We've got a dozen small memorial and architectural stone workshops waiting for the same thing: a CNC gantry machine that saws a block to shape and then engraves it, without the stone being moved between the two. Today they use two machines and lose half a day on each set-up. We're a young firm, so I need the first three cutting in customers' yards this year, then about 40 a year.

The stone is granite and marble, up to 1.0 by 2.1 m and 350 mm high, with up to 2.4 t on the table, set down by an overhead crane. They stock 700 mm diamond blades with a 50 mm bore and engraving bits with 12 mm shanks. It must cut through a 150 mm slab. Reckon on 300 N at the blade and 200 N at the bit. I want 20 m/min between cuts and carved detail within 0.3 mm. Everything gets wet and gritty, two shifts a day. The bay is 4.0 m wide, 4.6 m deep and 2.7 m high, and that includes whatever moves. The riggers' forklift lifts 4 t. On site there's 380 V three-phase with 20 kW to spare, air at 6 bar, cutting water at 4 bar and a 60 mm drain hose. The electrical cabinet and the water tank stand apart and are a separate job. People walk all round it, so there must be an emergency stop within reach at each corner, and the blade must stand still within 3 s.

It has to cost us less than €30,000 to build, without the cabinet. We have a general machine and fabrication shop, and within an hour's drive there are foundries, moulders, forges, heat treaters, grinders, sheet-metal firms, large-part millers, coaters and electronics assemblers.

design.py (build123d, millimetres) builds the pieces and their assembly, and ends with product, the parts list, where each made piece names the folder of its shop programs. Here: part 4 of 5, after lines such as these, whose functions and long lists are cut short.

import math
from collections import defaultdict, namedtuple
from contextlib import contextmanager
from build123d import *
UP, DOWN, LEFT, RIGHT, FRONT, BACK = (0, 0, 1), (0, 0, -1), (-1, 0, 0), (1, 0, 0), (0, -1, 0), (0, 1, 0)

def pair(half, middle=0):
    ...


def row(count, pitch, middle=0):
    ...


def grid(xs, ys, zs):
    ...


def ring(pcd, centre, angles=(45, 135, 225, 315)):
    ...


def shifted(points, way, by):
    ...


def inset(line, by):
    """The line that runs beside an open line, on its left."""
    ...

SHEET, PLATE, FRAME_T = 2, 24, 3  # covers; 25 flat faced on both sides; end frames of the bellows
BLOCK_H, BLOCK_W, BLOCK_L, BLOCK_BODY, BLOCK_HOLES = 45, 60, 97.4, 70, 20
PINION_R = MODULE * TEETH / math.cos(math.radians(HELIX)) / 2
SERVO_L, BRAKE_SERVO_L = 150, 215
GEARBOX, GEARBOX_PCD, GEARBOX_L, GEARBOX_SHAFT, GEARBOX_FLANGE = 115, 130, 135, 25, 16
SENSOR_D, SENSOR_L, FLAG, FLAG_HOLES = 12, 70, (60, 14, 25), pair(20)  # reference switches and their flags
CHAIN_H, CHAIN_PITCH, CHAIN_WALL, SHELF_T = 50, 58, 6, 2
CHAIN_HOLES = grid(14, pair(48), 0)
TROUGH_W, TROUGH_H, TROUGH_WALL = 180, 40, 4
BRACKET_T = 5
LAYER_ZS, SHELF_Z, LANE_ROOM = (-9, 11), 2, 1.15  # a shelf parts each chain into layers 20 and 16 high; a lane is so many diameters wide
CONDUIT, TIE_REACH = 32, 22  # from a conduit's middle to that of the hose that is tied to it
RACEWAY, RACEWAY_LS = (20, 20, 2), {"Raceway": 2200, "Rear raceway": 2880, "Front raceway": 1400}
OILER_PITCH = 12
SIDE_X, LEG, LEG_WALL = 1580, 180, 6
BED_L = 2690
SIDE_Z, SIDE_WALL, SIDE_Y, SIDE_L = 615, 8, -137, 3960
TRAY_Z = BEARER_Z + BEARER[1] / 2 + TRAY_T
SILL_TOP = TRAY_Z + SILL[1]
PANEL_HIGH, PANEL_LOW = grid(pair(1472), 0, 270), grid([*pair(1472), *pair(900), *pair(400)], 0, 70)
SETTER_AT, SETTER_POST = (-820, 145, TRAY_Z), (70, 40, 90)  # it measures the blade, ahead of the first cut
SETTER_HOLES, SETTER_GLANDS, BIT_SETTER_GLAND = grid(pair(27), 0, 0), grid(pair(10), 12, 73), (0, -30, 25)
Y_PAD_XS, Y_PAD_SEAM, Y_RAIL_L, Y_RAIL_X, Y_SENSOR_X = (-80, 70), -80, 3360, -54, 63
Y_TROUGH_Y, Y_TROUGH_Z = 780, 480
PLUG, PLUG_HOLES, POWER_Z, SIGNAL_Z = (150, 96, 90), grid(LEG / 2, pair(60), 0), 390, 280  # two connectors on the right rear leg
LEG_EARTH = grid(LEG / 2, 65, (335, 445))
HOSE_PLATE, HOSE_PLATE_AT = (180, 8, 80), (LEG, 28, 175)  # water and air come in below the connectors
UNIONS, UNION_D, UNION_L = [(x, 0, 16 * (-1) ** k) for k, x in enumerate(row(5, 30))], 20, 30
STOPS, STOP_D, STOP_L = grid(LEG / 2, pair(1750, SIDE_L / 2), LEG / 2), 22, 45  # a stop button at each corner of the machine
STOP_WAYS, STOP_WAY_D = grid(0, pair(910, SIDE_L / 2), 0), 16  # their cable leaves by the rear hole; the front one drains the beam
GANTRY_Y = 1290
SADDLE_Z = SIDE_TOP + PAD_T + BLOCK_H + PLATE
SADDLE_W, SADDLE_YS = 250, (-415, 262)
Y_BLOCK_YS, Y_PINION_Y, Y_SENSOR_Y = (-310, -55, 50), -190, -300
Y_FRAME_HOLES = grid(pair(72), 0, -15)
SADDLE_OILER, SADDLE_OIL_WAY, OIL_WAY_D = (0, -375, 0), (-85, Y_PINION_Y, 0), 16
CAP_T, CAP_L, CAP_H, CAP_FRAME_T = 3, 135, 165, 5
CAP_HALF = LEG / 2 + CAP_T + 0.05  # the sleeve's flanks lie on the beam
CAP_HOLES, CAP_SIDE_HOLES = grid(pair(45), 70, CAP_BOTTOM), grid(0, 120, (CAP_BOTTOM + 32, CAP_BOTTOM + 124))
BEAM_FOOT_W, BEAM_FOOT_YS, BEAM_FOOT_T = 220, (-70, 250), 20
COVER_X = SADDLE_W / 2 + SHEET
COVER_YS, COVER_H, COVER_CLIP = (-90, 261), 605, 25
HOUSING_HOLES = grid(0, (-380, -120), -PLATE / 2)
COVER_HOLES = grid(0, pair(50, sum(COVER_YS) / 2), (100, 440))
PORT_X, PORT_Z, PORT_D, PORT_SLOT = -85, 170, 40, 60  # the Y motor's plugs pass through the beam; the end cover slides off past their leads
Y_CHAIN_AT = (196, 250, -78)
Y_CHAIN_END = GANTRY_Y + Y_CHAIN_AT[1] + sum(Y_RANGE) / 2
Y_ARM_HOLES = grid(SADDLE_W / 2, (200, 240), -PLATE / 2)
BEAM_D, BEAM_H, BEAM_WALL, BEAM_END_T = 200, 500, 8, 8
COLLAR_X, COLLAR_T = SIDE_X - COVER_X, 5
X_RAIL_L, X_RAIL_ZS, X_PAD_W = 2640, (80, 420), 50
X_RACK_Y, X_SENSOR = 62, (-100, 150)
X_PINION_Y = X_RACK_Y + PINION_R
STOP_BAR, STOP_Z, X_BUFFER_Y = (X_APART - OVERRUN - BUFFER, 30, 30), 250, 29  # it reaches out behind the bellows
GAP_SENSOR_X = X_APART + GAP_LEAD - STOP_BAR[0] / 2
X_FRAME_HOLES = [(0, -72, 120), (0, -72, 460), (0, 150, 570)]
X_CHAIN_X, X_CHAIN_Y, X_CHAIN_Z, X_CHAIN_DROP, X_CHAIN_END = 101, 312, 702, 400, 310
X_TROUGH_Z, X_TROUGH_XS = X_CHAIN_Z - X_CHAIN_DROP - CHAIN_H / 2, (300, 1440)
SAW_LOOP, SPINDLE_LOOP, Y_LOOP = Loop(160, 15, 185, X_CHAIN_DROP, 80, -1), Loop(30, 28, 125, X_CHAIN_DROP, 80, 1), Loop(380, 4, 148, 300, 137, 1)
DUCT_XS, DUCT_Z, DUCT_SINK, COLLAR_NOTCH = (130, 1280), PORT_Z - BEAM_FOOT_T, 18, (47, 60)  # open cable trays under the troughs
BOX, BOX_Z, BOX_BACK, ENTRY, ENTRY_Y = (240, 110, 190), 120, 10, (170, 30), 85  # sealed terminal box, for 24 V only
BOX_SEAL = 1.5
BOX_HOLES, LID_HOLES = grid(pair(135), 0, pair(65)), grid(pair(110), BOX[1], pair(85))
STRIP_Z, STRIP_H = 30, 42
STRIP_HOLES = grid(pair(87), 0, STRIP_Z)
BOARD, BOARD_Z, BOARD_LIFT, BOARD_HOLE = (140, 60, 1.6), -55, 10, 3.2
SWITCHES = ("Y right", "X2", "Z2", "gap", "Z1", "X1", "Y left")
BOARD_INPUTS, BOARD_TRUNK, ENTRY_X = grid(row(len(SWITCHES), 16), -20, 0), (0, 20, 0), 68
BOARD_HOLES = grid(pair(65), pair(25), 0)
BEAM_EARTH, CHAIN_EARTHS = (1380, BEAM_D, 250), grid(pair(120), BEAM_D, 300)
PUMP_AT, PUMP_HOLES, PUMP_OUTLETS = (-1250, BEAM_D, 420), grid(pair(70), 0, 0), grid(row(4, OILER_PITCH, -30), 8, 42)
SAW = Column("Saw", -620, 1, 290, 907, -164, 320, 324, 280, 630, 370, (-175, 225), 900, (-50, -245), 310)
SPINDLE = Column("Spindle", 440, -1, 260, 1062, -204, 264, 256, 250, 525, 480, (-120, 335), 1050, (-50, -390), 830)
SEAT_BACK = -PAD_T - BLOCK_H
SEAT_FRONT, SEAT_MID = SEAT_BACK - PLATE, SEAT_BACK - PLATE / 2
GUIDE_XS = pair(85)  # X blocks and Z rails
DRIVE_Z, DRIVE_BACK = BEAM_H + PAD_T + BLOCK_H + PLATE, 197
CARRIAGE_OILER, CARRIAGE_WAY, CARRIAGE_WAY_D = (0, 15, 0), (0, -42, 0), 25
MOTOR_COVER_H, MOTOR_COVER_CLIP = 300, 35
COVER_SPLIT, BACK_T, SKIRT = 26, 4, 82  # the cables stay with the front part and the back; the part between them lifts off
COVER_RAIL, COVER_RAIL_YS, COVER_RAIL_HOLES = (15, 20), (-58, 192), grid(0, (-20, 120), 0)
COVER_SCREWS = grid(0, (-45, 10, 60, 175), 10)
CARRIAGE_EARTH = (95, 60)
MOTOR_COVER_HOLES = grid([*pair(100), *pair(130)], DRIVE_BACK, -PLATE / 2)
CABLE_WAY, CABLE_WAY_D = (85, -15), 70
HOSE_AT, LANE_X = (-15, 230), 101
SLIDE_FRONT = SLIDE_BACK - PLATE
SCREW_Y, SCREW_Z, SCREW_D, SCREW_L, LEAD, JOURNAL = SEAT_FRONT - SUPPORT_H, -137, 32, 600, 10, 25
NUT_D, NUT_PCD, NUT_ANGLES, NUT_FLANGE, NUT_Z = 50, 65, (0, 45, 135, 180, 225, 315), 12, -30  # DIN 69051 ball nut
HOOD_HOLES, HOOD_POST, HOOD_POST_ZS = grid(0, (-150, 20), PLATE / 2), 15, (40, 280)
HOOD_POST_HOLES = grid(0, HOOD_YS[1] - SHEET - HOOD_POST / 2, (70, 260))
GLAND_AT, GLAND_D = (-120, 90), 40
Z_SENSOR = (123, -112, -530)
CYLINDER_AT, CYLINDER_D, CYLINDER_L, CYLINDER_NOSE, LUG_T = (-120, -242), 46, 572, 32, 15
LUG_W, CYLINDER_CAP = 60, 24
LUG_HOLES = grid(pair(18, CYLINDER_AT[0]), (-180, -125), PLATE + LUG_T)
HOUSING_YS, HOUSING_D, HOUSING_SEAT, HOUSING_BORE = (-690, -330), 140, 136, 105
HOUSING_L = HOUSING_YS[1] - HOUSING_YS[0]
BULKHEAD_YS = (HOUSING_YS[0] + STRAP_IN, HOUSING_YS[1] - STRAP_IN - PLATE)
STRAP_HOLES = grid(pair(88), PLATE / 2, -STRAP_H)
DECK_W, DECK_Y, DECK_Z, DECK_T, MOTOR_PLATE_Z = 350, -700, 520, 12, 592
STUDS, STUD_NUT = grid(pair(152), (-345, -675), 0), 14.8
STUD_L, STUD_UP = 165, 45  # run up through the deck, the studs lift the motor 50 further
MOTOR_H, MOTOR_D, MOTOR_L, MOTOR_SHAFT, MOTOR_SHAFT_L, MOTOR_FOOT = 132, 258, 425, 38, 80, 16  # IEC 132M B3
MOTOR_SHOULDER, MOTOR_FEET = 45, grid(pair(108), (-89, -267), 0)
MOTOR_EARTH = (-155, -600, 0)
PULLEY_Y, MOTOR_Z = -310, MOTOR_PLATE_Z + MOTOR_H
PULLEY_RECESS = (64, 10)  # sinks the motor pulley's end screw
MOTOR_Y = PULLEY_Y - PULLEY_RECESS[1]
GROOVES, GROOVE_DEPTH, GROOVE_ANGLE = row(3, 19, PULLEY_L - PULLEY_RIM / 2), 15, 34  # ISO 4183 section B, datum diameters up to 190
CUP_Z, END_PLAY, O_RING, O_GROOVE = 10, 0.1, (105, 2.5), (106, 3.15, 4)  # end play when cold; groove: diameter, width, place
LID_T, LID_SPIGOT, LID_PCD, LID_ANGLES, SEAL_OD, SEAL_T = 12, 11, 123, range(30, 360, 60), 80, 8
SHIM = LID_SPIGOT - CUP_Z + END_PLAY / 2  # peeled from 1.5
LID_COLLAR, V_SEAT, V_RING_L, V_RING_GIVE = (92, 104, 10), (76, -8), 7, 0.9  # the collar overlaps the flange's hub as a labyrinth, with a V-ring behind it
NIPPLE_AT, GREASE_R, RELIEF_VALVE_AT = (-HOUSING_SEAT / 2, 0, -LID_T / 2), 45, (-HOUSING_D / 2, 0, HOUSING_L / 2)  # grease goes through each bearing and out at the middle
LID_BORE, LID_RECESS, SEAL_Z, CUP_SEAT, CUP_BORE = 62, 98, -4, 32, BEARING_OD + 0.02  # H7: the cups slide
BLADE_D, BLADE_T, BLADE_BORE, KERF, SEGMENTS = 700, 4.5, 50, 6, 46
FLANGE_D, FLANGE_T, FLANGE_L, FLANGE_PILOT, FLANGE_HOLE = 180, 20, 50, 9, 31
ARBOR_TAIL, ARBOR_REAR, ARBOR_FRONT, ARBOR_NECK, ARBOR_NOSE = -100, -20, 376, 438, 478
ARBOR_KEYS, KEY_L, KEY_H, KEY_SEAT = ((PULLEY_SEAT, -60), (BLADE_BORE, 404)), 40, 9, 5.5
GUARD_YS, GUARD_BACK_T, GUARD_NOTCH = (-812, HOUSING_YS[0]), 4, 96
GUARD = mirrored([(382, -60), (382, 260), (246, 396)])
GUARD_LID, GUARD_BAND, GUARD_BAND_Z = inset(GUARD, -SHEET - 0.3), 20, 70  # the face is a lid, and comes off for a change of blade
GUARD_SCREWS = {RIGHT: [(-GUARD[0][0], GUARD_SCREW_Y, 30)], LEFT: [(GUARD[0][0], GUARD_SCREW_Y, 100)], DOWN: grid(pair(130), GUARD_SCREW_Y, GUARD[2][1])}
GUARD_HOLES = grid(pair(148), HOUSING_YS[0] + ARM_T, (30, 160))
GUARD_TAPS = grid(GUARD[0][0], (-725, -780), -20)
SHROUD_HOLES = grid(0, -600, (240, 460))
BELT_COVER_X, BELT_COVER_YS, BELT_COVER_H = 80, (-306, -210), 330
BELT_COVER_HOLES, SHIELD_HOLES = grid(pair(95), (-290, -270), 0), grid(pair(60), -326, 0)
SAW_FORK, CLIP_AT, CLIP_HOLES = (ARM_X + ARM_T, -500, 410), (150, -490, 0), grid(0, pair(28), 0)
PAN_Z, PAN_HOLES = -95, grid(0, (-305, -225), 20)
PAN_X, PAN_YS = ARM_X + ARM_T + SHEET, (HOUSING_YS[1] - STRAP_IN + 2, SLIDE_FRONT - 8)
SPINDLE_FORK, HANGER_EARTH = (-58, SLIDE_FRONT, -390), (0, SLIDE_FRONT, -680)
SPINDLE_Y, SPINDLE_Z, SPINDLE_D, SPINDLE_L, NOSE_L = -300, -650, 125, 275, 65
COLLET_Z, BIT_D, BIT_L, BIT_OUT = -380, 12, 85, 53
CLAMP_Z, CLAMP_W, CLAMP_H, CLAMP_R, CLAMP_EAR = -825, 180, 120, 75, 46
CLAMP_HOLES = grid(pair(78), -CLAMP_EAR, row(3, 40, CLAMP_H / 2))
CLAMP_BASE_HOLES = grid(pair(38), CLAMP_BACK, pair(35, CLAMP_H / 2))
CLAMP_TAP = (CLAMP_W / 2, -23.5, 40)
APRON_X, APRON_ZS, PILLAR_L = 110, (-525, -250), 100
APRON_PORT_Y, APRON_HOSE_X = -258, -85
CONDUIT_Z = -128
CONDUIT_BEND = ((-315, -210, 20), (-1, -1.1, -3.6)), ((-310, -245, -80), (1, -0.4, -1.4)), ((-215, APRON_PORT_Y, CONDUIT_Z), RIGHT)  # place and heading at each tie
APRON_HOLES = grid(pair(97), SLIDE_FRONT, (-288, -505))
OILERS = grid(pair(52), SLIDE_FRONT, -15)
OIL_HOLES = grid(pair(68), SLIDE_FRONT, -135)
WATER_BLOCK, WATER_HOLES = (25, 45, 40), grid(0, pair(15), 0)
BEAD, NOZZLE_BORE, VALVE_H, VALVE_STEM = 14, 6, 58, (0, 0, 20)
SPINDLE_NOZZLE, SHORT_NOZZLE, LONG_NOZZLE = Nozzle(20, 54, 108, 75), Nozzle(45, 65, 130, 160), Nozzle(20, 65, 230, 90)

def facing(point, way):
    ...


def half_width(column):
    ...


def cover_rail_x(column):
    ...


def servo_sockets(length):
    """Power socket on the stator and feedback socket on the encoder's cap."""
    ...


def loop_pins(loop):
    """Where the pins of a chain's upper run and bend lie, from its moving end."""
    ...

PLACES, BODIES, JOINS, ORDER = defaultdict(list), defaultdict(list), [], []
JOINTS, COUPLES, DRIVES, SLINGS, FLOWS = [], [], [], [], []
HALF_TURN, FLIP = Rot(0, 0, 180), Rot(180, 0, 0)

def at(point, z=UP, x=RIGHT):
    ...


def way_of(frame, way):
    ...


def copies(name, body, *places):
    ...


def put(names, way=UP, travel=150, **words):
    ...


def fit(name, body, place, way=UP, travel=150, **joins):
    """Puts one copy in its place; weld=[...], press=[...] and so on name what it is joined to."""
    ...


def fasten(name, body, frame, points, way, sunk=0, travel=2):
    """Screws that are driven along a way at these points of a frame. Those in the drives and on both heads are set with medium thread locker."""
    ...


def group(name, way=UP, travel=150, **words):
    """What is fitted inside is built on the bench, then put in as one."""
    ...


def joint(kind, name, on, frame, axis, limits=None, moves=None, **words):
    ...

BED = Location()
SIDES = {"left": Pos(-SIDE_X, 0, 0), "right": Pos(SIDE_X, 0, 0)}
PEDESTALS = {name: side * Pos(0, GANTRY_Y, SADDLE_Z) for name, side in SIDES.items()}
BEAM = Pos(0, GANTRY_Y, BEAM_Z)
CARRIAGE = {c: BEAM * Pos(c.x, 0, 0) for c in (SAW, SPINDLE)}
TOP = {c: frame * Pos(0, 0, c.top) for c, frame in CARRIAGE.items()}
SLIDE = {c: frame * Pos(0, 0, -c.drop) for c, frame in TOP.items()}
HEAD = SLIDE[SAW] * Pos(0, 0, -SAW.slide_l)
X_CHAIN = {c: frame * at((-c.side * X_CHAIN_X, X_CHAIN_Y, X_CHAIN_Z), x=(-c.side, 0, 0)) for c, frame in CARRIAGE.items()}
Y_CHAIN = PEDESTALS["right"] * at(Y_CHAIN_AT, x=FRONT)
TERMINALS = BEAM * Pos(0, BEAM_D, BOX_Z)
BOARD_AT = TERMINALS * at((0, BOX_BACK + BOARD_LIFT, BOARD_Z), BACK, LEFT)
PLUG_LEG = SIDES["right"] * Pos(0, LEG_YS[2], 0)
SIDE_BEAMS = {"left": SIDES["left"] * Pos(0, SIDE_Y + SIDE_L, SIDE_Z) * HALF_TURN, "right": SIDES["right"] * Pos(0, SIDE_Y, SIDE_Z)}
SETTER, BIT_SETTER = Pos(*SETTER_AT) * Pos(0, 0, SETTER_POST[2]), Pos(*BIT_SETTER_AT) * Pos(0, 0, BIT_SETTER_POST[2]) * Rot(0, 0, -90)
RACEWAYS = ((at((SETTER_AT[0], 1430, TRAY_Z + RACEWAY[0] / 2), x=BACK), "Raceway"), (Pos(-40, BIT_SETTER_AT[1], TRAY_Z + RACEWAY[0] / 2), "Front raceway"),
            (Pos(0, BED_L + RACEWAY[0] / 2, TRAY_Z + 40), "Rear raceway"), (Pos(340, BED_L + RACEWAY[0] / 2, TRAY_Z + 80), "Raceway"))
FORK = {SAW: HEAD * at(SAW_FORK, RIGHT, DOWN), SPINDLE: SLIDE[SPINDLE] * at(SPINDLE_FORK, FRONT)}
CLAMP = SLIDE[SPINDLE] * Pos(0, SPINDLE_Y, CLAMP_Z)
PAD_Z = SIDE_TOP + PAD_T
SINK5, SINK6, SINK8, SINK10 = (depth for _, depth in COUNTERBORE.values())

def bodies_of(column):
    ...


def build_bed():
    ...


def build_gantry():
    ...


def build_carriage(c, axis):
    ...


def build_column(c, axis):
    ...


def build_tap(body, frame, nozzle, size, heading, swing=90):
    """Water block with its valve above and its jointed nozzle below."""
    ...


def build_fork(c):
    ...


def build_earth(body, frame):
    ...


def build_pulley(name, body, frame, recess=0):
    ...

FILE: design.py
def build_saw():
    body, arbor, shaft = "saw slide", HEAD * at((0, HOUSING_YS[1], 0), FRONT, UP), HEAD * at((0, MOTOR_Y, MOTOR_Z), BACK, LEFT)
    ends, blade = ((arbor, BACK), (arbor * Pos(0, 0, HOUSING_L) * FLIP, FRONT)), arbor * Pos(0, 0, ARBOR_FRONT + FLANGE_L)
    with group("arbor cartridge", DOWN, 200):
        axle = fit("Arbor", "arbor", arbor)
        for end, way in ends:
            fit("Bearing cone", "arbor", end * Pos(0, 0, CUP_Z), way, 200, press=[axle])
        housing = fit("Arbor housing", body, arbor, FRONT, 500)
        fit("Relief valve", body, arbor * facing(RELIEF_VALVE_AT, LEFT), DOWN, 20)
        for k, (end, way) in enumerate(ends):
            face = end * Pos(0, 0, -SHIM)
            fit("Bearing cup", body, face * Pos(0, 0, LID_SPIGOT), way, 200)
            with group(f"bearing lid {k + 1}", way):
                lid = fit("Bearing lid", body, face)
                fit("Grease nipple", body, face * facing(NIPPLE_AT, LEFT), DOWN, 20)
                fit("Shaft seal", body, face * Pos(0, 0, SEAL_Z), way_of(end, UP), 30, press=[lid])
                fit("Lid shim", body, face, way_of(end, UP), 30)
                fit("O-ring", body, face * Pos(0, 0, O_GROOVE[2] + O_GROOVE[1] / 2), way_of(end, UP), 30)
            fasten("Cap screw M6x25", body, face, ring(LID_PCD, (0, 0, -LID_T), LID_ANGLES), UP)
            fit("V-ring", "arbor", face * Pos(0, 0, V_SEAT[1]), way, 200, press=[axle])
        for d, z in ARBOR_KEYS:
            fit("Arbor key", "arbor", arbor * Pos(d / 2 - KEY_SEAT, 0, z), UP, 60)
        driven = build_pulley("Arbor pulley", "arbor", arbor * Pos(0, 0, ARBOR_REAR) * FLIP)
    for y in BULKHEAD_YS:
        fit("Housing strap", body, HEAD * Pos(0, y, 0), DOWN, clamp=[housing])
        fasten("Cap screw M12x110", body, HEAD * Pos(0, y, 0), STRAP_HOLES, UP)
    deck = HEAD * Pos(0, 0, DECK_Z)
    fit("Belt shield", body, deck)
    fasten("Button screw M6x12", body, deck, SHIELD_HOLES, DOWN, -FRAME_T)
    fit("Conduit clip", body, deck * Pos(*CLIP_AT))
    fasten("Button screw M6x12", body, deck * Pos(*CLIP_AT), CLIP_HOLES, DOWN, -SHEET)
    put(copies("Stud", body, *[HEAD * Pos(x, y, MOTOR_PLATE_Z + STUD_UP) for x, y, _ in STUDS]))
    for z, way in ((DECK_Z - DECK_T, DOWN), (DECK_Z, UP), (MOTOR_PLATE_Z - DECK_T - STUD_NUT, UP)):
        put(copies("Nut M16", body, *[HEAD * facing(p, way) for p in shifted(STUDS, UP, z)]), way, 120)
    plate = HEAD * Pos(0, 0, MOTOR_PLATE_Z)
    with group("saw motor", path=[[0, 0, 205], [0, -150, 0]]):
        fit("Motor plate", body, plate)
        build_earth(body, plate * at(MOTOR_EARTH, x=BACK))
        case, *_, rotor = put([copy for name in ("Saw motor", "Saw motor cowl", "Lifting eye") for copy in copies(name, body, shaft)] + copies("Saw motor rotor", "saw rotor", shaft))
        driver = build_pulley("Motor pulley", "saw rotor", shaft * Pos(0, 0, PULLEY_RECESS[1]), PULLEY_RECESS[1])
        fasten("Hexagon bolt M10x40", body, plate * Pos(0, MOTOR_Y, -DECK_T), MOTOR_FEET, UP)
        for x, y, _ in MOTOR_FEET:
            put(copies("Lock nut M10", body, plate * Pos(x, MOTOR_Y + y, MOTOR_FOOT)), path=[[0, 0, 14], [2 * x, 0, 0]])
    put(copies("Nut M16", body, *[plate * Pos(*p) for p in STUDS]), UP, 60)
    belts = put(copies("Belt", body, *[HEAD * at((0, PULLEY_Y + z, 0), BACK, UP) for z in GROOVES]), in_place="wound")
    with group("belt cover", UP, BELT_COVER_H):
        cover = fit("Belt cover", body, deck)
        fit("Belt cover lid", body, deck * Pos(0, 0, BELT_COVER_H), weld=[cover])
    fasten("Button screw M6x12", body, deck, BELT_COVER_HOLES, DOWN, -SHEET)
    fit("Shroud", body, HEAD, FRONT)
    with group("pulley pan", DOWN):
        pan = fit("Pulley pan", body, HEAD)
        fit("Pulley pan end", body, HEAD * Pos(0, PAN_YS[1], 0), BACK, weld=[pan])
    for side in (-1, 1):
        fasten("Button screw M6x10", body, HEAD * Pos(side * PAN_X, 0, 0), SHROUD_HOLES + PAN_HOLES, (-side, 0, 0), travel=120)
    with group("guard", FRONT, 200):
        back = fit("Guard back", body, HEAD * Pos(0, GUARD_YS[1] - GUARD_BACK_T, 0))
        for x, _, z in GUARD_HOLES:
            fit("Weld nut", body, HEAD * at((x, GUARD_YS[1] - GUARD_BACK_T, z), FRONT), FRONT, weld=[back])
        rim = fit("Guard rim", body, HEAD, FRONT, weld=[back])
        for way, holes in GUARD_SCREWS.items():
            for p in shifted(holes, way, SHEET):
                fit("Weld nut M6", body, HEAD * facing(p, way), way, 20, weld=[rim])
    for p in GUARD_HOLES:
        put(copies("Stainless cap screw M8x20", body, HEAD * facing(p, BACK)), path=[[0, 24, 0], [2 * p[0], 0, 0]])
    fit("Inner flange", "arbor", blade * FLIP, FRONT)
    fit("Blade", "arbor", blade, FRONT)
    fit("Outer flange", "arbor", blade * Pos(0, 0, BLADE_T), FRONT)
    fit("Blade nut", "arbor", blade * Pos(0, 0, BLADE_T + FLANGE_T), FRONT)  # left-hand, 120 N m; the blade turns clockwise, and enters the stone under the nozzles
    with group("guard face", FRONT):
        lid = fit("Guard face", body, HEAD * Pos(0, GUARD_YS[0], 0))
        fit("Guard band", body, HEAD, BACK, weld=[lid])
    for way, holes in GUARD_SCREWS.items():
        fasten("Button screw M6x12", body, HEAD, holes, way, GUARD[0][0] - GUARD_LID[0][0])
    for p, nozzle, size, heading, swing in zip(GUARD_TAPS[::-1], ("Long nozzle", "Short nozzle"), (LONG_NOZZLE, SHORT_NOZZLE), (-168, -124), (-90, 90)):
        build_tap(body, HEAD * Pos(*p), nozzle, size, heading, swing)
        put(copies("Lock nut M5", body, *[HEAD * Pos(*p) * facing(hole, LEFT) for hole in shifted(WATER_HOLES, LEFT, SHEET)]), LEFT, 12)
    build_fork(SAW)
    lug = TOP[SAW] * Pos(*CYLINDER_AT, PLATE)
    fit("Cylinder lug", "saw carriage", lug)
    fasten("Cap screw M8x30", "saw carriage", TOP[SAW], LUG_HOLES, DOWN)
    joint("hinge", "saw", body, blade, BACK, moves="arbor")
    joint("hinge", "saw rotor", body, shaft, BACK)
    COUPLES.append({"follows": "saw rotor", "drive": "saw", "between": [driver, driven], "belt": belts[0]})
    DRIVES.append({"joint": "saw", "by": [case, rotor], "rated": 60, "peak": 130, "speed": 6800})


def build_balance_cylinder():
    lug, foot = TOP[SAW] * Pos(*CYLINDER_AT, PLATE), HEAD * Pos(*CYLINDER_AT, DECK_Z)
    base = lug * Pos(0, 0, LUG_T)
    fit("Rod nut", "saw slide", foot, LEFT)
    fit("Cylinder nut", "saw carriage", lug * FLIP, DOWN)
    head, barrel, cap, _ = put(copies("Cylinder head", "saw carriage", base) + copies("Cylinder barrel", "saw carriage", base * Pos(0, 0, CYLINDER_CAP))
                               + copies("Cylinder cap", "saw carriage", base * Pos(0, 0, CYLINDER_L - CYLINDER_CAP)) + copies("Piston rod", "saw slide", foot), UP, 600)
    JOINS.extend([barrel, end, "crimp"] for end in (head, cap))


def build_gland(body, frame):
    fit("Conduit gland", body, frame, way_of(frame, UP), 30)
    fit("Gland nut", body, frame * Pos(0, 0, -SHEET) * FLIP, way_of(frame, DOWN), 20)


def build_grommet(name, body, frame, sheet):
    fit(name, body, frame, way_of(frame, UP), 20, snap=[sheet])


def build_spindle():
    body, frame = "spindle slide", SLIDE[SPINDLE]
    motor = frame * Pos(0, SPINDLE_Y, SPINDLE_Z)
    fit("Clamp base", body, CLAMP, FRONT)
    fasten("Cap screw M10x30", body, CLAMP, CLAMP_BASE_HOLES, FRONT, SINK10 - PLATE)
    build_earth(body, frame * at(HANGER_EARTH, FRONT, UP))
    build_fork(SPINDLE)
    unit = put(copies("Spindle", body, motor) + copies("Spindle rotor", "spindle", motor), FRONT)
    fit("Clamp cap", body, CLAMP, FRONT, clamp=unit[:1])
    fasten("Cap screw M8x60", body, CLAMP, CLAMP_HOLES, BACK)
    collet = fit("Collet", "spindle", motor * Pos(0, 0, COLLET_Z), DOWN, 50)
    fit("Engraving bit", "spindle", motor * Pos(0, 0, COLLET_Z - BIT_OUT), DOWN, 50, clamp=[collet])
    for side in (-1, 1):
        build_tap(body, CLAMP * at((side * CLAMP_TAP[0], *CLAMP_TAP[1:]), x=(side, 0, 0)), "Spindle nozzle", SPINDLE_NOZZLE, -side * 142)
    put(copies("Apron pillar", body, *[frame * at(p, FRONT) for p in APRON_HOLES]), FRONT)
    with group("apron", FRONT):
        apron = fit("Apron", body, frame)
        top = fit("Apron top", body, frame * Pos(0, 0, APRON_ZS[1]), weld=[apron])
        build_grommet("Grommet", body, frame * Pos(APRON_HOSE_X, APRON_PORT_Y, APRON_ZS[1] - SHEET / 2), top)
        build_gland(body, frame * Pos(0, APRON_PORT_Y, APRON_ZS[1]))
    fasten("Button screw M5x10", body, frame, APRON_HOLES, BACK, -PILLAR_L - SHEET)
    joint("hinge", "spindle", body, motor, DOWN)
    DRIVES.append({"joint": "spindle", "by": unit, "rated": 2.9, "peak": 4.3, "speed": 144000})


def build_chain(name, on, carried_by, moving_end, fixed_end, arm_side):
    put(copies(f"{name} chain", on, fixed_end) + copies(f"{name} chain loop", carried_by, moving_end), in_place="threaded")
    fasten("Button screw M6x10", on, fixed_end, shifted(CHAIN_HOLES, DOWN, CHAIN_H / 2 + TROUGH_WALL), UP)
    fasten("Button screw M6x12", carried_by, moving_end, shifted(CHAIN_HOLES, arm_side, CHAIN_H / 2 + BRACKET_T), (0, 0, -arm_side[2]))


def build_electrics():
    put(copies("Terminal box", "gantry", TERMINALS) + copies("Entry plate", "gantry", TERMINALS), BACK)
    fasten("Cap screw M6x20", "gantry", TERMINALS, BOX_HOLES, FRONT, -BOX_BACK)
    rail = fit("DIN rail", "gantry", TERMINALS * Pos(0, BOX_BACK, 0), BACK)
    fasten("Button screw M5x8", "gantry", TERMINALS, STRIP_HOLES, FRONT, -BOX_BACK - 1)
    fit("Terminal strip", "gantry", TERMINALS * Pos(0, BOX_BACK, 0), BACK, snap=[rail])
    for p in (BEAM_EARTH, *CHAIN_EARTHS):
        build_earth("gantry", BEAM * at(p, BACK, (p[0], 0, 0)))
    for p in LEG_EARTH:
        build_earth("bed", PLUG_LEG * at(p, RIGHT, BACK))
    put(copies("Board standoff", "gantry", *[BOARD_AT * Pos(x, y, -BOARD_LIFT) for x, y, _ in BOARD_HOLES]), BACK)
    fit("Sensor board", "gantry", BOARD_AT, BACK)
    fasten("Cap screw M3x6", "gantry", BOARD_AT, BOARD_HOLES, DOWN, -BOARD[2])
    fit("Lid gasket", "gantry", TERMINALS, BACK)
    fit("Terminal box lid", "gantry", TERMINALS * Pos(0, BOX_SEAL, 0), BACK)
    fasten("Button screw M5x12", "gantry", TERMINALS, LID_HOLES, FRONT, -3 - BOX_SEAL)
    fit("Oil pump", "gantry", BEAM * Pos(*PUMP_AT), BACK)
    fasten("Button screw M6x12", "gantry", BEAM * Pos(*PUMP_AT), PUMP_HOLES, FRONT, -4)
    for name, z in (("Connector", POWER_Z), ("Signal connector", SIGNAL_Z)):
        fit(name, "bed", PLUG_LEG * Pos(0, 0, z), RIGHT)
        fasten("Button screw M6x12", "bed", PLUG_LEG * Pos(0, 0, z), PLUG_HOLES, LEFT, -4)
    put(copies("Hose union", "bed", *[PLUG_LEG * Pos(*HOSE_PLATE_AT) * at(p, BACK) for p in UNIONS]), BACK, 40)
    for k, beam in enumerate(SIDE_BEAMS.values(), 1):
        for p in STOPS:
            put([copy for name in ("Stop station", "Stop button") for copy in copies(name, "bed", beam * facing(p, RIGHT))], way_of(beam, RIGHT), 60)
        build_grommet("Stop grommet", "bed", beam * Pos(*STOP_WAYS[k - 1]) * facing((0, 0, SIDE_WALL / 2), DOWN), f"Side beam-{k}")
    fit("Y chain arm", "gantry", PEDESTALS["right"], RIGHT)
    fasten("Button screw M6x16", "gantry", PEDESTALS["right"], Y_ARM_HOLES, LEFT, -BRACKET_T)
    build_chain("Y", "bed", "gantry", Y_CHAIN, at((SIDE_X + Y_CHAIN_AT[0], Y_CHAIN_END, Y_TROUGH_Z + CHAIN_H / 2), x=FRONT), UP)


def build_column_covers(c):
    (body, slider), deck = bodies_of(c), CARRIAGE[c] * Pos(0, 0, DRIVE_Z)
    for x in pair(cover_rail_x(c)):
        fit("Cover rail", body, deck * Pos(x, 0, 0), (x / abs(x), 0, 0))
        fasten("Cap screw M6x30", body, deck * Pos(x, 0, COVER_RAIL[1]), COVER_RAIL_HOLES, DOWN)
    with group(f"{c.name} cable cover", BACK, 300):
        cover = fit(f"{c.name} cable cover", body, deck)
        for side in (-1, 1):
            build_grommet("Grommet", body, deck * facing((side * (half_width(c) - SHEET / 2), *HOSE_AT), (side, 0, 0)), cover)
        build_grommet("Window grommet", body, deck * Pos(c.side * (CABLE_WAY[0] - 15), CABLE_WAY[1], MOTOR_COVER_H - SHEET / 2), cover)
    with group(f"{c.name} cover back", BACK):
        back = fit(f"{c.name} motor cover back", body, deck)
        build_grommet("Plate grommet", body, deck * at((c.side * LANE_X, DRIVE_BACK + BACK_T / 2, X_CHAIN_Z - DRIVE_Z), BACK, UP), back)
    fit("X chain arm", body, deck * Pos(-c.side * (X_CHAIN_X + CHAIN_HOLES[0][0]), 0, 0), BACK)
    for side, grip, screw in ((-c.side, BACK_T + BRACKET_T, "Cap screw M6x20"), (c.side, BACK_T, "Button screw M6x16")):
        fasten(screw, body, deck, [p for p in MOTOR_COVER_HOLES if p[0] * side > 0], FRONT, -grip)
    put(copies(f"{c.name} motor cover", body, deck), path=[[0, 20, 0], [0, 0, 320]])
    for side in (-1, 1):
        fasten("Button screw M5x10", body, deck * Pos(side * half_width(c), 0, 0), COVER_SCREWS, (-side, 0, 0))
    build_chain(c.name, "gantry", body, X_CHAIN[c], BEAM * at((-c.side * X_CHAIN_END, X_CHAIN_Y, X_TROUGH_Z + CHAIN_H / 2), x=(-c.side, 0, 0)), DOWN)
    with group(f"{c.name} hood back", UP, 320):
        walls = fit(f"{c.name} hood back", body, TOP[c])
        fit("Hood post", body, TOP[c] * Pos(-c.side * ((c.hood - HOOD_POST) / 2 - SHEET), 0, 0), FRONT, weld=[walls])
        build_gland(body, TOP[c] * facing((c.side * c.hood / 2, *GLAND_AT), (c.side, 0, 0)))
    fasten("Button screw M5x12", body, TOP[c] * Pos(c.side * c.hood / 2, 0, 0), HOOD_HOLES, (-c.side, 0, 0))
    with group(f"{c.name} hood front", UP, 320):  # lifts off the motor without the cables
        front = fit(f"{c.name} hood front", body, TOP[c])
        fit("Hood side", body, TOP[c] * Pos(-c.side * (c.hood - SHEET) / 2, 0, 0), (-c.side, 0, 0), weld=[front])
    fasten("Button screw M5x12", body, TOP[c] * Pos(-c.side * c.hood / 2, 0, 0), HOOD_HOLES + HOOD_POST_HOLES, (c.side, 0, 0))
    build_bellows(f"{c.name} Z bellows", (body, slider), SLIDE[c] * Pos(0, 0, FRAME_T), FRONT, [f"{c.name} Z frame-{k}" for k in (1, 2)])


def build_bellows(name, bodies, place, way, frames):
    bellows = fit(name, bodies[0], place, way, glue=frames)
    SLINGS.append([bellows, *bodies])


def build_covers():
    faces = [("gantry", -COLLAR_X), *[(bodies_of(c)[0], x) for c in CARRIAGE for x in pair(half_width(c), c.x)], ("gantry", COLLAR_X)]
    for k, name in enumerate(("X left bellows", "X middle bellows", "X right bellows")):
        ends, frames = faces[2 * k:2 * k + 2], []
        for (body, x), side in zip(ends, (1, -1)):
            frames.append(fit("X frame", body, BEAM * Pos(x + side * FRAME_T / 2, 0, 0), (side, 0, 0), 20))
            fasten("Button screw M5x8" if body == "gantry" else "Button screw M5x12", body, BEAM * Pos(x + side * FRAME_T, 0, 0), X_FRAME_HOLES, (-side, 0, 0))
        build_bellows(name, sorted(body for body, _ in ends), BEAM * Pos(ends[0][1] + FRAME_T, 0, 0), (0, -1, 1), frames)
    for name, side in SIDES.items():
        pedestal, out = PEDESTALS[name], 1 if name == "right" else -1
        caps = side * Pos(0, SIDE_Y, SADDLE_Z), side * Pos(0, SIDE_Y + SIDE_L, SADDLE_Z) * HALF_TURN
        saddles = pedestal * Pos(0, SADDLE_YS[0], 0) * HALF_TURN, pedestal * Pos(0, SADDLE_YS[1], 0)
        for end, cap, saddle in zip(("front", "rear"), caps, saddles):
            with group(f"{name} {end} cap", way_of(cap, FRONT), 200):
                face = fit("Cap face", "bed", cap)
                fit("Cap sleeve", "bed", cap, way_of(cap, BACK), weld=[face])
                frames = [fit("Cap frame", "bed", cap, way_of(cap, BACK))]
                fasten("Button screw M5x8", "bed", cap, Y_FRAME_HOLES, BACK, -CAP_T)
            fasten("Button screw M6x12", "bed", cap, CAP_HOLES, UP)
            for s in (-1, 1):
                fasten("Button screw M6x12", "bed", cap * Pos(s * CAP_HALF, 0, 0), CAP_SIDE_HOLES, (-s, 0, 0))
            frames.append(fit("Saddle frame", "gantry", saddle))
            fasten("Button screw M5x12", "gantry", saddle, Y_FRAME_HOLES, FRONT, -FRAME_T)
            build_bellows(f"Y {end} bellows", ("bed", "gantry"), cap * Pos(0, CAP_FRAME_T, 0), UP, frames)
        with group(f"{name} end cover", (out, 0, 0), 300):
            place = pedestal * at((0, sum(COVER_YS) / 2, 0), x=(out, 0, 0))
            cover = fit("End cover", "gantry", place)
            for wall, way in (("End cover wall", FRONT), ("End cover back", BACK)):
                fit(wall, "gantry", place * Pos(0, out * way[1] * (COVER_YS[1] - COVER_YS[0] - SHEET) / 2, 0), way, weld=[cover])
        fasten("Button screw M6x10", "gantry", pedestal * Pos(out * COVER_X, 0, 0), COVER_HOLES, (-out, 0, 0))
        with group(f"{name} housing", UP, 420):
            front = fit("Housing front", "gantry", pedestal)
            for s in (-1, 1):
                fit("Housing side", "gantry", pedestal * Pos(s * (COVER_X - SHEET / 2), 0, 0), (s, 0, 0), weld=[front])
        for s in (-1, 1):
            fasten("Button screw M6x12", "gantry", pedestal * Pos(s * COVER_X, 0, 0), HOUSING_HOLES, (-s, 0, 0))
    with group("front panel", FRONT):
        panel = fit("Front panel", "bed", Pos(0, 0, SILL_TOP))
        fit("Panel lip", "bed", Pos(0, 0, SILL_TOP), weld=[panel])
    fasten("Button screw M6x10", "bed", BED, PANEL_HIGH + PANEL_LOW, BACK, -SHEET)


def build():
    build_bed()
    build_gantry()
    for k, column in enumerate(CARRIAGE, 1):
        build_carriage(column, f"X{k}")
        build_column(column, f"Z{k}")
    build_saw()
    build_spindle()
    build_electrics()
    for column in CARRIAGE:
        build_column_covers(column)
    build_balance_cylinder()
    build_covers()


# ---------------------------------------------------------------- Cables and hoses
POWER, SIGNAL, SHEATH, HOSE, OIL_LINE = "orange rubber", "green rubber", "black rubber", "#7d7a75 plastic", "#d8d2bc plastic"
EARTH, LUG_END = "#8db600 rubber", 20.5
STRIP_FACE = BOX_BACK + STRIP_H
FINISHES = {"power": POWER, "encoder": SIGNAL, "earth": EARTH, "water": HOSE, "air": HOSE, "oil": OIL_LINE}
# The leads that run unbroken from the leg, by their diameters: the layer of signals and water, then that of power
TRUNKS = {"gantry": ({"right encoder": 8, "left encoder": 8, "control": 10}, {"right power": 10, "left power": 10, "earth": 6}),
          SPINDLE: ({"X encoder": 8, "Z encoder": 8, "cold water": 8, "warm water": 8, "water": 12}, {"X power": 10, "Z power": 12, "motor": 12}),
          SAW: ({"X encoder": 8, "Z encoder": 8, "water": 16}, {"X power": 10, "Z power": 12, "motor": 12, "air": 10})}
# Those that join them on the beam
BRANCHES = {SPINDLE: ({"X switch": 4, "Z switch": 4}, {"earth": 6, "oil": 4}), SAW: ({"X switch": 4, "Z switch": 4, "gap switch": 4}, {"earth": 6, "oil": 4})}
HOSES = [(SPINDLE, "cold water"), (SPINDLE, "warm water"), (SPINDLE, "water"), (SAW, "air"), (SAW, "water")]
TRUNK_YS = dict(zip(TRUNKS, row(3, 52, 292)))  # side by side in the duct
PORT_LANES = {"power": (0, 8), "encoder": (0, -8), "switch": (9, 0), "oil": (-9, 0)}
Lane = namedtuple("Lane", "d y z")


def lanes(*bundles):
    """Where each lead lies across a chain; a bundle is its owner and its two layers."""
    places = {}
    for k, z in enumerate(LAYER_ZS):
        layer = {(owner, name): d for owner, layers in bundles for name, d in layers[k].items()}
        edge = -LANE_ROOM * sum(layer.values()) / 2
        for lead, d in layer.items():
            places[lead] = Lane(d, edge + LANE_ROOM * d / 2, z)
            edge += LANE_ROOM * d
    return places


Y_LANES = lanes(*TRUNKS.items())
DUCT_LANES = {lead: lane._replace(y=TRUNK_YS[owner] + lane.y, z=DUCT_Z + lane.z) for owner, layers in TRUNKS.items() for lead, lane in lanes((owner, layers)).items()}
X_LOOPS = {SAW: SAW_LOOP, SPINDLE: SPINDLE_LOOP}
X_LANES = {lead: lane._replace(z=loop.hand * lane.z) for c, loop in X_LOOPS.items() for lead, lane in lanes((c, BRANCHES[c]), (c, TRUNKS[c])).items()}


def run(body, frame, *points):
    return [(body, (frame * Pos(*p)).position) for p in points]

def rounded(d, way):
    """Straight runs, each corner rounded to four and a half diameters where there is room; points that have their heading stay."""
    points, stations = [spot[1] for spot in way], []
    for k, (body, p, *heading) in enumerate(way):
        before, after = p - points[max(k - 1, 0)], points[min(k + 1, len(way) - 1)] - p
        if not heading and before.length and after.length and (turn := before.get_angle(after)) > 35:
            reach = min(4.5 * d * math.tan(math.radians(turn / 2)), before.length * (0.9 if k == 1 else 0.48), after.length * (0.9 if k == len(way) - 2 else 0.48))
            stations += [(body, p - before.normalized() * reach, before), (body, p + after.normalized() * reach, after)]
        else:
            stations.append((body, p, *(heading or [before + after])))
    return stations


def cable(d, finish, way):
    return {"d": d, "finish": finish, "through": [[body, [round(v, 1) for v in p], [round(v, 3) for v in heading.normalized()]] for body, p, heading in rounded(d, way)]}


def through_chain(on, carried_by, frame, loop, behind, y, z):
    """From a chain's fixed end, round its loop, to its moving end."""
    pins = inset(loop_pins(loop), z)
    return run(on, frame, (-behind, y, -loop.drop - z)) + run(carried_by, frame, *[(a, y, b) for a, b in pins[::-1]])


def lead(owner, name, way):
    return cable((Y_LANES | X_LANES)[owner, name].d, FINISHES.get(name.split()[-1], SHEATH), way)


def to_gantry(owner, name):
    """From its connector or union through the Y chain, and up behind the right end cover."""
    (_, y, z), (_, duct_y, duct_z) = Y_LANES[owner, name], DUCT_LANES[owner, name]
    x, socket, back = Y_CHAIN_AT[0] + y, (LEG + PLUG[0]) / 2 + y, duct_y + (80 if z > 0 else 120)
    if (owner, name) in HOSES:
        start, turn = Vector(HOSE_PLATE_AT) + UNIONS[HOSES.index((owner, name))] + (0, UNION_L), 225 - z
    elif name == "earth":
        start, turn = Vector(LEG_EARTH[1]) + (3.6, LUG_END), 135
    else:
        start, turn = Vector(socket, PLUG[1] / 2, POWER_Z if z > 0 else SIGNAL_Z), 170 - z
    return (run("bed", PLUG_LEG, start, (start.X, turn, start.Z), (x, turn, Y_TROUGH_Z + CHAIN_H / 2 - z))
            + through_chain("bed", "gantry", Y_CHAIN, Y_LOOP, Y_CHAIN_END - GANTRY_Y - Y_CHAIN_AT[1], y, z)
            + run("gantry", BEAM, (SIDE_X + x, back, Y_CHAIN_AT[2] - BEAM_FOOT_T + z), (SIDE_X + x, back, duct_z), (COLLAR_X, back, duct_z)))


def along_duct(owner, name, end):
    _, y, z = DUCT_LANES[owner, name]
    return to_gantry(owner, name) + run("gantry", BEAM, *grid((DUCT_XS[1] + 20, DUCT_XS[1] - 40, end), y, z))


def to_carriage(c, name):
    """Through an X chain and in at the back of the motor cover."""
    _, y, z = X_LANES[c, name]
    body, behind = bodies_of(c)[0], abs(c.x) + X_CHAIN_X - X_CHAIN_END
    return (run("gantry", BEAM, (-c.side * (X_CHAIN_END - 5), X_CHAIN_Y + y, X_CHAIN_Z - X_CHAIN_DROP - z)) + through_chain("gantry", body, X_CHAIN[c], X_LOOPS[c], behind, -c.side * y, z)
            + run(body, CARRIAGE[c], (c.side * (LANE_X + y), X_CHAIN_Y + y, X_CHAIN_Z + z)))


def through_raceway(k):
    frame, name = RACEWAYS[k]
    return [(body, p, Vector(way_of(frame, RIGHT))) for body, p in run("bed", frame, *grid(pair(RACEWAY_LS[name] / 2 + 8), 0, 0))]


def from_board(switch, level):
    """From a switch's socket up through the entry plate."""
    x, y, _ = BOARD_INPUTS[SWITCHES.index(switch)]
    return run("gantry", BOARD_AT, (x, y, BOARD[2])) + run("gantry", TERMINALS, *grid(-x, ENTRY_Y, (BOARD_Z + y, BOX[2] / 2, level - BOX_Z)))


def from_pump(k, level):
    """Along the beam to its middle, and down."""
    (x, y, z), drop = shifted(PUMP_OUTLETS, PUMP_AT, 1)[-1 - k], row(len(PUMP_OUTLETS), 6)[k]
    return run("gantry", BEAM, (x, y, z), (x, y, z + 22 + 5 * k), (drop, y, z + 22 + 5 * k), (drop, y, level))


def conduit(c, dy=0):
    (body, slider), (y, z), on_deck = bodies_of(c), GLAND_AT, DECK_Z + CONDUIT / 2
    if c is SAW:
        way = run(body, TOP[c], (c.hood / 2, y, z), (345, y, z), (285, -170, -200)) + run(slider, HEAD, (225, -250, 360), (290, -400, 360), (300, CLIP_AT[1], on_deck), (CLIP_AT[0] - 40, CLIP_AT[1], on_deck))
    else:
        way = run(body, TOP[c], (-c.hood / 2, y, z), (-268, y, z), (-280, -170, -320)) + [(*run(slider, SLIDE[c], p)[0], Vector(heading)) for p, heading in CONDUIT_BEND]
        way += run(slider, SLIDE[c], *grid(0, APRON_PORT_Y, (CONDUIT_Z, APRON_ZS[1])))
    return [(on, p + Vector(0, dy), heading) for on, p, heading in rounded(CONDUIT, way)]


def ties():
    """Where the spindle's water hose and oil line are tied behind its conduit."""
    return [(body, at(p, heading, heading.cross(Vector(BACK)).cross(heading))) for body, p, heading in conduit(SPINDLE)[3:7]]


def cable_tie(body, frame):
    """A nylon tie round conduit and hose; it sways with them."""
    bundle = [(TIE_REACH, 6, angle) for angle in (-60, 0, 60)] + [(0, CONDUIT / 2, angle) for angle in range(60, 360, 60)]
    spots = [frame * Pos(x, 0) * Rot(0, 0, angle) * Pos(r + 1, 0) for x, r, angle in bundle + bundle[:1]]
    return cable(3, "white plastic", [(body, spot.position, Vector(way_of(spot, BACK))) for spot in spots])


def carriage_oil_lines(c):
    """From the distributor on the drive plate to the four X blocks and the pinion."""
    body, way, face, lines = bodies_of(c)[0], CARRIAGE_WAY[1], SEAT_BACK + 10, []
    outlet, nipple = CARRIAGE_OILER[1] - 20, GUIDE_XS[1] - (BLOCK_L + BLOCK_BODY) / 4
    for k in range(-2, 3):
        x, side = 4.2 * k, math.copysign(1, k)
        start = [(OILER_PITCH * k, outlet, DRIVE_Z + 6), (x, way, DRIVE_Z + 16), (x, way, DRIVE_Z - PLATE + 4)]
        upper, lower = [(side * nipple, face, z + BLOCK_W / 2 - 1) for z in X_RAIL_ZS[::-1]]
        end = ([(0, way, DRIVE_Z - 35), (0, X_RACK_Y + 4, DRIVE_Z - 35)], [(x, way, 545), (upper[0], face, 490), upper],
               [(x, way, 530), (x, face, 480), (x, face, 390), (lower[0], face, 320), (lower[0], face, 280), lower])[abs(k)]
        lines.append(cable(4, OIL_LINE, run(body, CARRIAGE[c], *start, *end)))
    return lines


def column_wiring(c, number):
    (body, slider), s, half = bodies_of(c), c.side, half_width(c)
    deck, level, low, on_deck = CARRIAGE[c] * Pos(0, 0, DRIVE_Z), X_CHAIN_Z - DRIVE_Z, X_CHAIN_Z - X_CHAIN_DROP, DECK_Z + CONDUIT / 2

    def carried(name):
        _, y, z = X_LANES[c, name]
        x = 165 - z if c is SAW else 235 + z
        return along_duct(c, name, x) + run("gantry", BEAM, (x, DUCT_LANES[c, name].y if c is SAW else X_CHAIN_Y + y, low - z)) + to_carriage(c, name)

    def joined(name, start):
        _, y, z = X_LANES[c, name]
        return start + run("gantry", BEAM, (-s * 250, X_CHAIN_Y + y, low - z)) + to_carriage(c, name)

    def switched(name, switch):
        return joined(name, from_board(switch, low - X_LANES[c, name].z))

    def forward(name, y, z=None):
        lane = X_LANES[c, name]
        return run(body, deck, *grid(s * (LANE_X + lane.y), y, [level + lane.z, z][:1 + bool(z)]))

    def to_hood(name, x, y, z):
        return forward(name, y) + run(body, deck, (s * x, y, MOTOR_COVER_H - 45)) + run(body, TOP[c], (s * x, y, z))

    def out_of_side(side, dy, dz, proud=50):
        return run(body, deck, (side * (half + proud), HOSE_AT[0] + dy, HOSE_AT[1] + dz))

    def to_side(name, side, dy, dz, proud=50):
        return forward(name, HOSE_AT[0] + dy) + out_of_side(side, dy, dz, -12 - 4 * X_LANES[c, name].d) * (side == s) + forward(name, HOSE_AT[0] + dy, HOSE_AT[1] + dz)[1:] * (side != s) + out_of_side(side, dy, dz, proud)

    leads = [cable(CONDUIT, SHEATH, conduit(c))]
    for kind, x, (_, y, z), (_, _, z_top) in zip(("power", "encoder"), (88, 72), servo_sockets(SERVO_L), servo_sockets(BRAKE_SERVO_L)):
        leads.append(lead(c, f"X {kind}", carried(f"X {kind}") + forward(f"X {kind}", 5) + run(body, deck * Pos(0, 0, GEARBOX_L + z), (-s * 122, 5, 0), (-s * 122, X_PINION_Y, 0), (-s * y, X_PINION_Y, 0))))
        leads.append(lead(c, f"Z {kind}", carried(f"Z {kind}") + to_hood(f"Z {kind}", x, 4, PLATE + z_top) + run(body, TOP[c] * Pos(0, 0, PLATE + z_top), (0, 4, 0), (0, SCREW_Y + y, 0))))
    leads.append(lead(c, "X switch", switched("X switch", f"X{number}") + forward("X switch", 178, 45) + run(
        body, deck, (s * X_SENSOR[0], 178, 45), (s * X_SENSOR[0], X_SENSOR[1], 45), (s * X_SENSOR[0], X_SENSOR[1], BEAM_H + FLAG[2] + 2 + SENSOR_L - DRIVE_Z))))
    tail = Z_SENSOR[0] + SENSOR_L
    leads.append(lead(c, "Z switch", switched("Z switch", f"Z{number}") + to_side("Z switch", 1, -6, -6, 24) + run(body, deck, (half + 5, Z_SENSOR[1], 20), (tail + 20, Z_SENSOR[1], -10))
                      + run(body, TOP[c], (tail + 20, *Z_SENSOR[1:]), (tail, *Z_SENSOR[1:]))))
    motor_lead = carried("motor") + to_hood("motor", 88, -32, GLAND_AT[1]) + run(body, TOP[c], (s * 88, *GLAND_AT)) + conduit(c)
    (x, y), (stud, face, z) = CARRIAGE_EARTH, CHAIN_EARTHS[s < 0]
    leads.append(lead(c, "earth", joined("earth", run("gantry", BEAM, *grid((stud - s * LUG_END, stud - s * 50), face + 3.6, z))) + forward("earth", 125) + run(body, deck, (s * x, 125, 3.6), (s * x, y + LUG_END, 3.6))))
    inlet, fork_in, fork_out = VALVE_H + WATER_BLOCK[2] / 2, run(slider, FORK[c], (0, 70, 10), (0, 18, 10)), [run(slider, FORK[c], (x, -18, 10), (x, -68, 10)) for x in pair(8)]
    y, end = CARRIAGE_OILER[1], 2.5 * OILER_PITCH
    leads.append(lead(c, "oil", joined("oil", from_pump(number, low - X_LANES[c, "oil"].z)) + forward("oil", y, 10) + run(body, deck, (s * end, y, 10))))
    oil = run(body, deck, (-s * end, y, 10), (-s * 60, y, 10), (-s * 60, HOSE_AT[0] + 6, HOSE_AT[1] - 7)) + out_of_side(s, 6, -7)
    if c is SAW:
        leads.append(lead(c, "motor", motor_lead + run(slider, HEAD, (-225, CLIP_AT[1], on_deck), (-225, -570, MOTOR_Z), (-155, -570, MOTOR_Z), (-155, MOTOR_Y - 180, MOTOR_Z))))
        x, y, z = shifted([MOTOR_EARTH], UP, MOTOR_PLATE_Z + 3.6)[0]
        leads.append(cable(6, EARTH, run(slider, HEAD, (x, y + LUG_END, z), (x, MOTOR_Y - 150, z), (x, MOTOR_Y - 150, MOTOR_Z - 60))))
        leads.append(lead(c, "water", carried("water") + to_side("water", s, 2, 3, 70) + run(slider, HEAD, (205, -170, 540), (185, -230, 250), (160, -370, 250)) + fork_in))
        leads += [cable(12, HOSE, start + run(slider, HEAD, (290, y, 410), (415, y, 280), (x + WATER_BLOCK[0] / 2, y, z + inlet + 50), (x + WATER_BLOCK[0] / 2, y, z + inlet)))
                  for start, (x, y, z) in zip(fork_out, GUARD_TAPS)]
        oil += run(slider, HEAD, (190, -150, 540), (182, -170, 400), (182, SLIDE_FRONT - 10, 400), (182, SLIDE_FRONT - 10, SAW.slide_l + OILERS[0][2]))
        port = PLATE + LUG_T + CYLINDER_CAP / 2
        leads.append(lead(c, "air", carried("air") + to_side("air", -s, 0, 0) + run(body, TOP[c], (-235, -110, -270), (-282, -242, -200), (-278, -242, -70), (-240, -242, port - 30), (-190, -242, port), (CYLINDER_AT[0] - CYLINDER_D / 2 - 1, -242, port))))
        way, tail = CARRIAGE_WAY[1] - 8, STOP_Z + STOP_BAR[2] / 2 + 2 + SENSOR_L
        leads.append(lead(c, "gap switch", switched("gap switch", "gap") + forward("gap switch", way, 50) + run(
            body, CARRIAGE[c], (0, way, DRIVE_Z + 50), (0, way, tail + 25), (GAP_SENSOR_X, -X_BUFFER_Y, tail + 25), (GAP_SENSOR_X, -X_BUFFER_Y, tail))))
    else:
        leads.append(lead(c, "motor", motor_lead + run(slider, SLIDE[c], (0, APRON_PORT_Y, -470), (0, SPINDLE_Y, -570), (0, SPINDLE_Y, SPINDLE_Z + 45))))
        x, y, z = shifted([HANGER_EARTH], FRONT, 3.6)[0]
        leads.append(cable(6, EARTH, run(slider, SLIDE[c], (x, y, z + LUG_END), (x, y, SPINDLE_Z + 25), (x, SPINDLE_Y + 20, SPINDLE_Z + 25))))
        for name, side in (("cold water", -1), ("warm water", 1)):  # the spindle's cooling, there and back
            y, x = GLAND_AT[0] + 11 * side, 46 * side
            leads.append(lead(c, name, carried(name) + to_hood(name, 72, 8 * side - 20, GLAND_AT[1]) + run(body, TOP[c], (s * 72, y, GLAND_AT[1])) + conduit(c, 11 * side)
                              + run(slider, SLIDE[c], (0, APRON_PORT_Y + 11 * side, -490), (x, SPINDLE_Y, -590), (x, SPINDLE_Y, SPINDLE_Z + 25))))

        def tied(*spot):
            return [(on, (tie * Pos(*spot)).position, Vector(way_of(tie, UP))) for on, tie in ties()]

        port = [(APRON_HOSE_X, APRON_PORT_Y, z) for z in (-185, APRON_ZS[1] - 8)]
        leads.append(lead(c, "water", carried("water") + to_side("water", s, 0, 2) + tied(TIE_REACH, 0) + run(slider, SLIDE[c], *port) + fork_in))
        for side, start in zip((-1, 1), fork_out):
            x, y, z = side * (CLAMP_TAP[0] + WATER_BLOCK[0] / 2), SPINDLE_Y + CLAMP_TAP[1], CLAMP_Z + CLAMP_TAP[2] + inlet
            leads.append(cable(12, HOSE, start + run(slider, SLIDE[c], (74 * side, -238, -490), (82 * side, -270, -545), (x, y, z + 60), (x, y, z))))
        leads += [cable_tie(*tie) for tie in ties()]
        oil += tied(17, -6.3) + run(slider, SLIDE[c], (-88, SLIDE_FRONT - 10, -165), (-88, SLIDE_FRONT - 10, OILERS[0][2]))
    x, y, z = OILERS[1]
    leads.append(cable(4, OIL_LINE, oil + run(slider, SLIDE[c], (s * (x + 18), y - 10, z))))
    leads.append(cable(4, OIL_LINE, run(slider, SLIDE[c], *grid(pair(x - 18), y - 10, z))))
    for side in (-1, 1):  # oil to the four Z blocks and the ball nut
        (hole_x, _, hole_z), block_y = OIL_HOLES[1], SEAT_FRONT - 33
        ends = ([(45, block_y, NUT_Z - 65), (NUT_D / 2, SCREW_Y, NUT_Z - 65)],
                [(hole_x, block_y, c.blocks[1] + BLOCK_L / 2)], [(hole_x + 4, block_y, c.blocks[0] - BLOCK_L / 2)])
        for k, end in zip((-1, 0, 1), ends):
            way = (x + OILER_PITCH * k, y - 6, z - 20), (x + OILER_PITCH * k, y - 6, z - 55), (hole_x + 4 * k, y - 14, hole_z), (hole_x + 4 * k, block_y, hole_z), *end
            leads.append(cable(4, OIL_LINE, run(slider, SLIDE[c], *[(side * a, b, h) for a, b, h in way])))
    return leads + carriage_oil_lines(c)


def pedestal_wiring(name, side):
    pedestal, leads, over = PEDESTALS[name], [], BOX_Z + BOX[2] / 2 + 30

    def through_beam(kind, y, z):
        dx, dz = PORT_LANES[kind]
        x, back = side * (PORT_X + dx), BEAM_D + 36 + dx / 2
        return run("gantry", pedestal, (-side * 210, back, PORT_Z + dz), *grid(x, (back, BEAM_D - 10, -20, COVER_YS[0] - 30), PORT_Z + dz), (x, y, z))

    def down_the_duct(y, z=DUCT_Z - 14):
        return run("gantry", BEAM, (side * 160, y, over + z - DUCT_Z), (side * 280, y, z), (side * 340, y, z), (side * DUCT_XS[1], y, z))

    for kind, (_, y, z) in zip(("power", "encoder"), servo_sockets(SERVO_L)):
        _, lane, level = DUCT_LANES["gantry", f"{name} {kind}"]
        if side > 0:
            start = to_gantry("gantry", f"{name} {kind}")
            start[-1] = ("gantry", start[-1][1] + Vector(SIDE_X - 210 - COLLAR_X, 0))
        else:
            start = along_duct("gantry", f"{name} {kind}", 280) + run("gantry", BEAM, (160, lane, over + level - DUCT_Z)) + down_the_duct(lane, level)
        leads.append(lead("gantry", f"{name} {kind}", start + through_beam(kind, -350, GEARBOX_L + z) + run("gantry", pedestal, (0, -350, GEARBOX_L + z), (0, Y_PINION_Y - y, GEARBOX_L + z))))
    leads.append(cable(4, SHEATH, from_board(f"Y {name}", over + 20) + down_the_duct(BEAM_D + 16) + through_beam("switch", Y_SENSOR_Y, PORT_Z) + run(
        "gantry", pedestal, (Y_SENSOR_X, Y_SENSOR_Y, 70), (Y_SENSOR_X, Y_SENSOR_Y, PAD_Z + FLAG[2] + 2 + SENSOR_L - SADDLE_Z))))
    (_, y, _), (way_x, way_y, _), under = SADDLE_OILER, SADDLE_OIL_WAY, -PLATE - 11
    leads.append(cable(4, OIL_LINE, from_pump(3 * (side > 0), over) + down_the_duct(BEAM_D + 9) + through_beam("oil", y, PORT_Z) + run("gantry", pedestal, (-side * 60, y, 10), (-side * 2 * OILER_PITCH, y, 10))))
    (front, middle, rear), flank = Y_BLOCK_YS, Y_RAIL_X - BLOCK_W / 2 + 1
    ends = {(-4, 0): [(flank - 16, rear - 42, under), (flank, rear - 42, under)], (0, 4): [(flank + 8, middle - BLOCK_L / 2, under)],
            (0, -4): [(flank + 8, front + BLOCK_L / 2, under)], (4, 0): [(4 - PINION_R, way_y, under)]}
    for x, ((dx, dy), end) in zip(row(4, OILER_PITCH), ends.items()):  # oil to the three Y blocks and the pinion
        leads.append(cable(4, OIL_LINE, run("gantry", pedestal, (x, y + 20, 6), (x, y + 45 + x / 2, 6), (way_x + dx, -280 + x / 2, 18 + dy), (way_x + dx, way_y + dy, 18 + dy), (way_x + dx, way_y + dy, under), *end)))
    return leads


def bed_wiring():
    def to_connector(x, z):
        return run("bed", PLUG_LEG, (x, 110, SIGNAL_Z + z), (x, PLUG[1] / 2, SIGNAL_Z + z))

    x, y, z = shifted(LEG_EARTH, RIGHT, 3.6)[0]
    leads = [cable(6, EARTH, run("bed", PLUG_LEG, (x + 12, PLUG[1] / 2, POWER_Z - 18), (x + 12, y + 50, POWER_Z - 18), (x, y + 50, z), (x, y + LUG_END, z)))]
    x, floor = SETTER_AT[0], TRAY_Z + RACEWAY[0] / 2
    main, link = (run("bed", SETTER, (a, b, h), (a, b, h - 20), (a, 26, h - 50), (a, 26, RACEWAY[0] / 2 - SETTER_POST[2])) for a, b, h in SETTER_GLANDS)
    leads.append(cable(7, SHEATH, main + through_raceway(0) + run("bed", BED, (x, BED_L - 85, floor), (x, BED_L - 85, SILL_TOP + 25), (x, BED_L + 25, SILL_TOP + 25), (x + 20, BED_L + 12, TRAY_Z + 80))
                       + through_raceway(3) + to_connector(120, 25)))
    _, y, z = BIT_SETTER_GLAND
    leads.append(cable(7, SHEATH, link + through_raceway(1) + run("bed", BIT_SETTER, (0, y - 14, z), (0, y, z))))  # the two setters' contacts lie in series
    for k, (name, beam) in enumerate(SIDE_BEAMS.items()):
        (_, front, z), (_, rear, _) = STOPS[::2 * k - 1]
        tail, way, bottom = LEG / 2 - STOP_L, STOP_WAYS[k][1], SIDE_WALL + 4
        leads.append(cable(7, SHEATH, run("bed", beam, (tail, front, z), (-20, front, z), (-20, front, bottom), (-20, rear, bottom), (-20, rear, z + 4), (tail, rear, z + 4))))
        out = run("bed", beam, (tail, rear, z - 4), (0, rear, z - 4), (0, way, 50), (0, way, SIGNAL_Z + 30 - SIDE_Z))
        behind = to_connector(150, 30) if k else run("bed", SIDES[name], (90, BED_L + 10, TRAY_Z + 45)) + through_raceway(2) + to_connector(120, -25)
        leads.append(cable(7, SHEATH, out + behind))
    return leads


def wiring():
    (x, y, z), (stud, face, level), entry, top = PUMP_AT, BEAM_EARTH, BEAM_D + ENTRY_Y, BOX_Z + BOX[2] / 2

    def to_strip(x):
        return run("gantry", TERMINALS, (x, ENTRY_Y, BOX[2] / 2), (x, ENTRY_Y, STRIP_Z), (x, STRIP_FACE, STRIP_Z))

    lane = DUCT_LANES["gantry", "control"].y
    leads = [lead("gantry", "control", along_duct("gantry", "control", 190) + run("gantry", BEAM, (190, lane, top + 50), (ENTRY_X, entry, top + 50)) + to_strip(ENTRY_X)),
             lead("gantry", "earth", to_gantry("gantry", "earth")[:-1] + run("gantry", BEAM, (stud + 55, Y_CHAIN_AT[1] + 60, level), (stud + 55, face + 3.6, level), (stud + LUG_END, face + 3.6, level))),
             cable(6, SHEATH, run("gantry", BOARD_AT, *[shifted([BOARD_TRUNK], UP, z)[0] for z in (BOARD[2], 54)]) + run("gantry", TERMINALS, (0, 74, STRIP_Z), (0, STRIP_FACE, STRIP_Z))),
             cable(6, SHEATH, run("gantry", BEAM, (x, y + 25, z - 90), *grid((x, -280, -200), y + 25, X_TROUGH_Z + 8), (-ENTRY_X, entry, X_TROUGH_Z)) + to_strip(-ENTRY_X))]
    return leads + bed_wiring() + pedestal_wiring("left", -1) + pedestal_wiring("right", 1) + column_wiring(SAW, 1) + column_wiring(SPINDLE, 2)


# ---------------------------------------------------------------- Parts list
STEEL, DC01, STAINLESS, ALUMINIUM = "mild steel S235", "steel DC01", "stainless steel 304", "aluminium 6061-T6"
YELLOW, BLACK, GREY, BLUE_GREY = "#f6be1e paint", "#17181a paint", "#48484b paint", "#4d7083 paint"
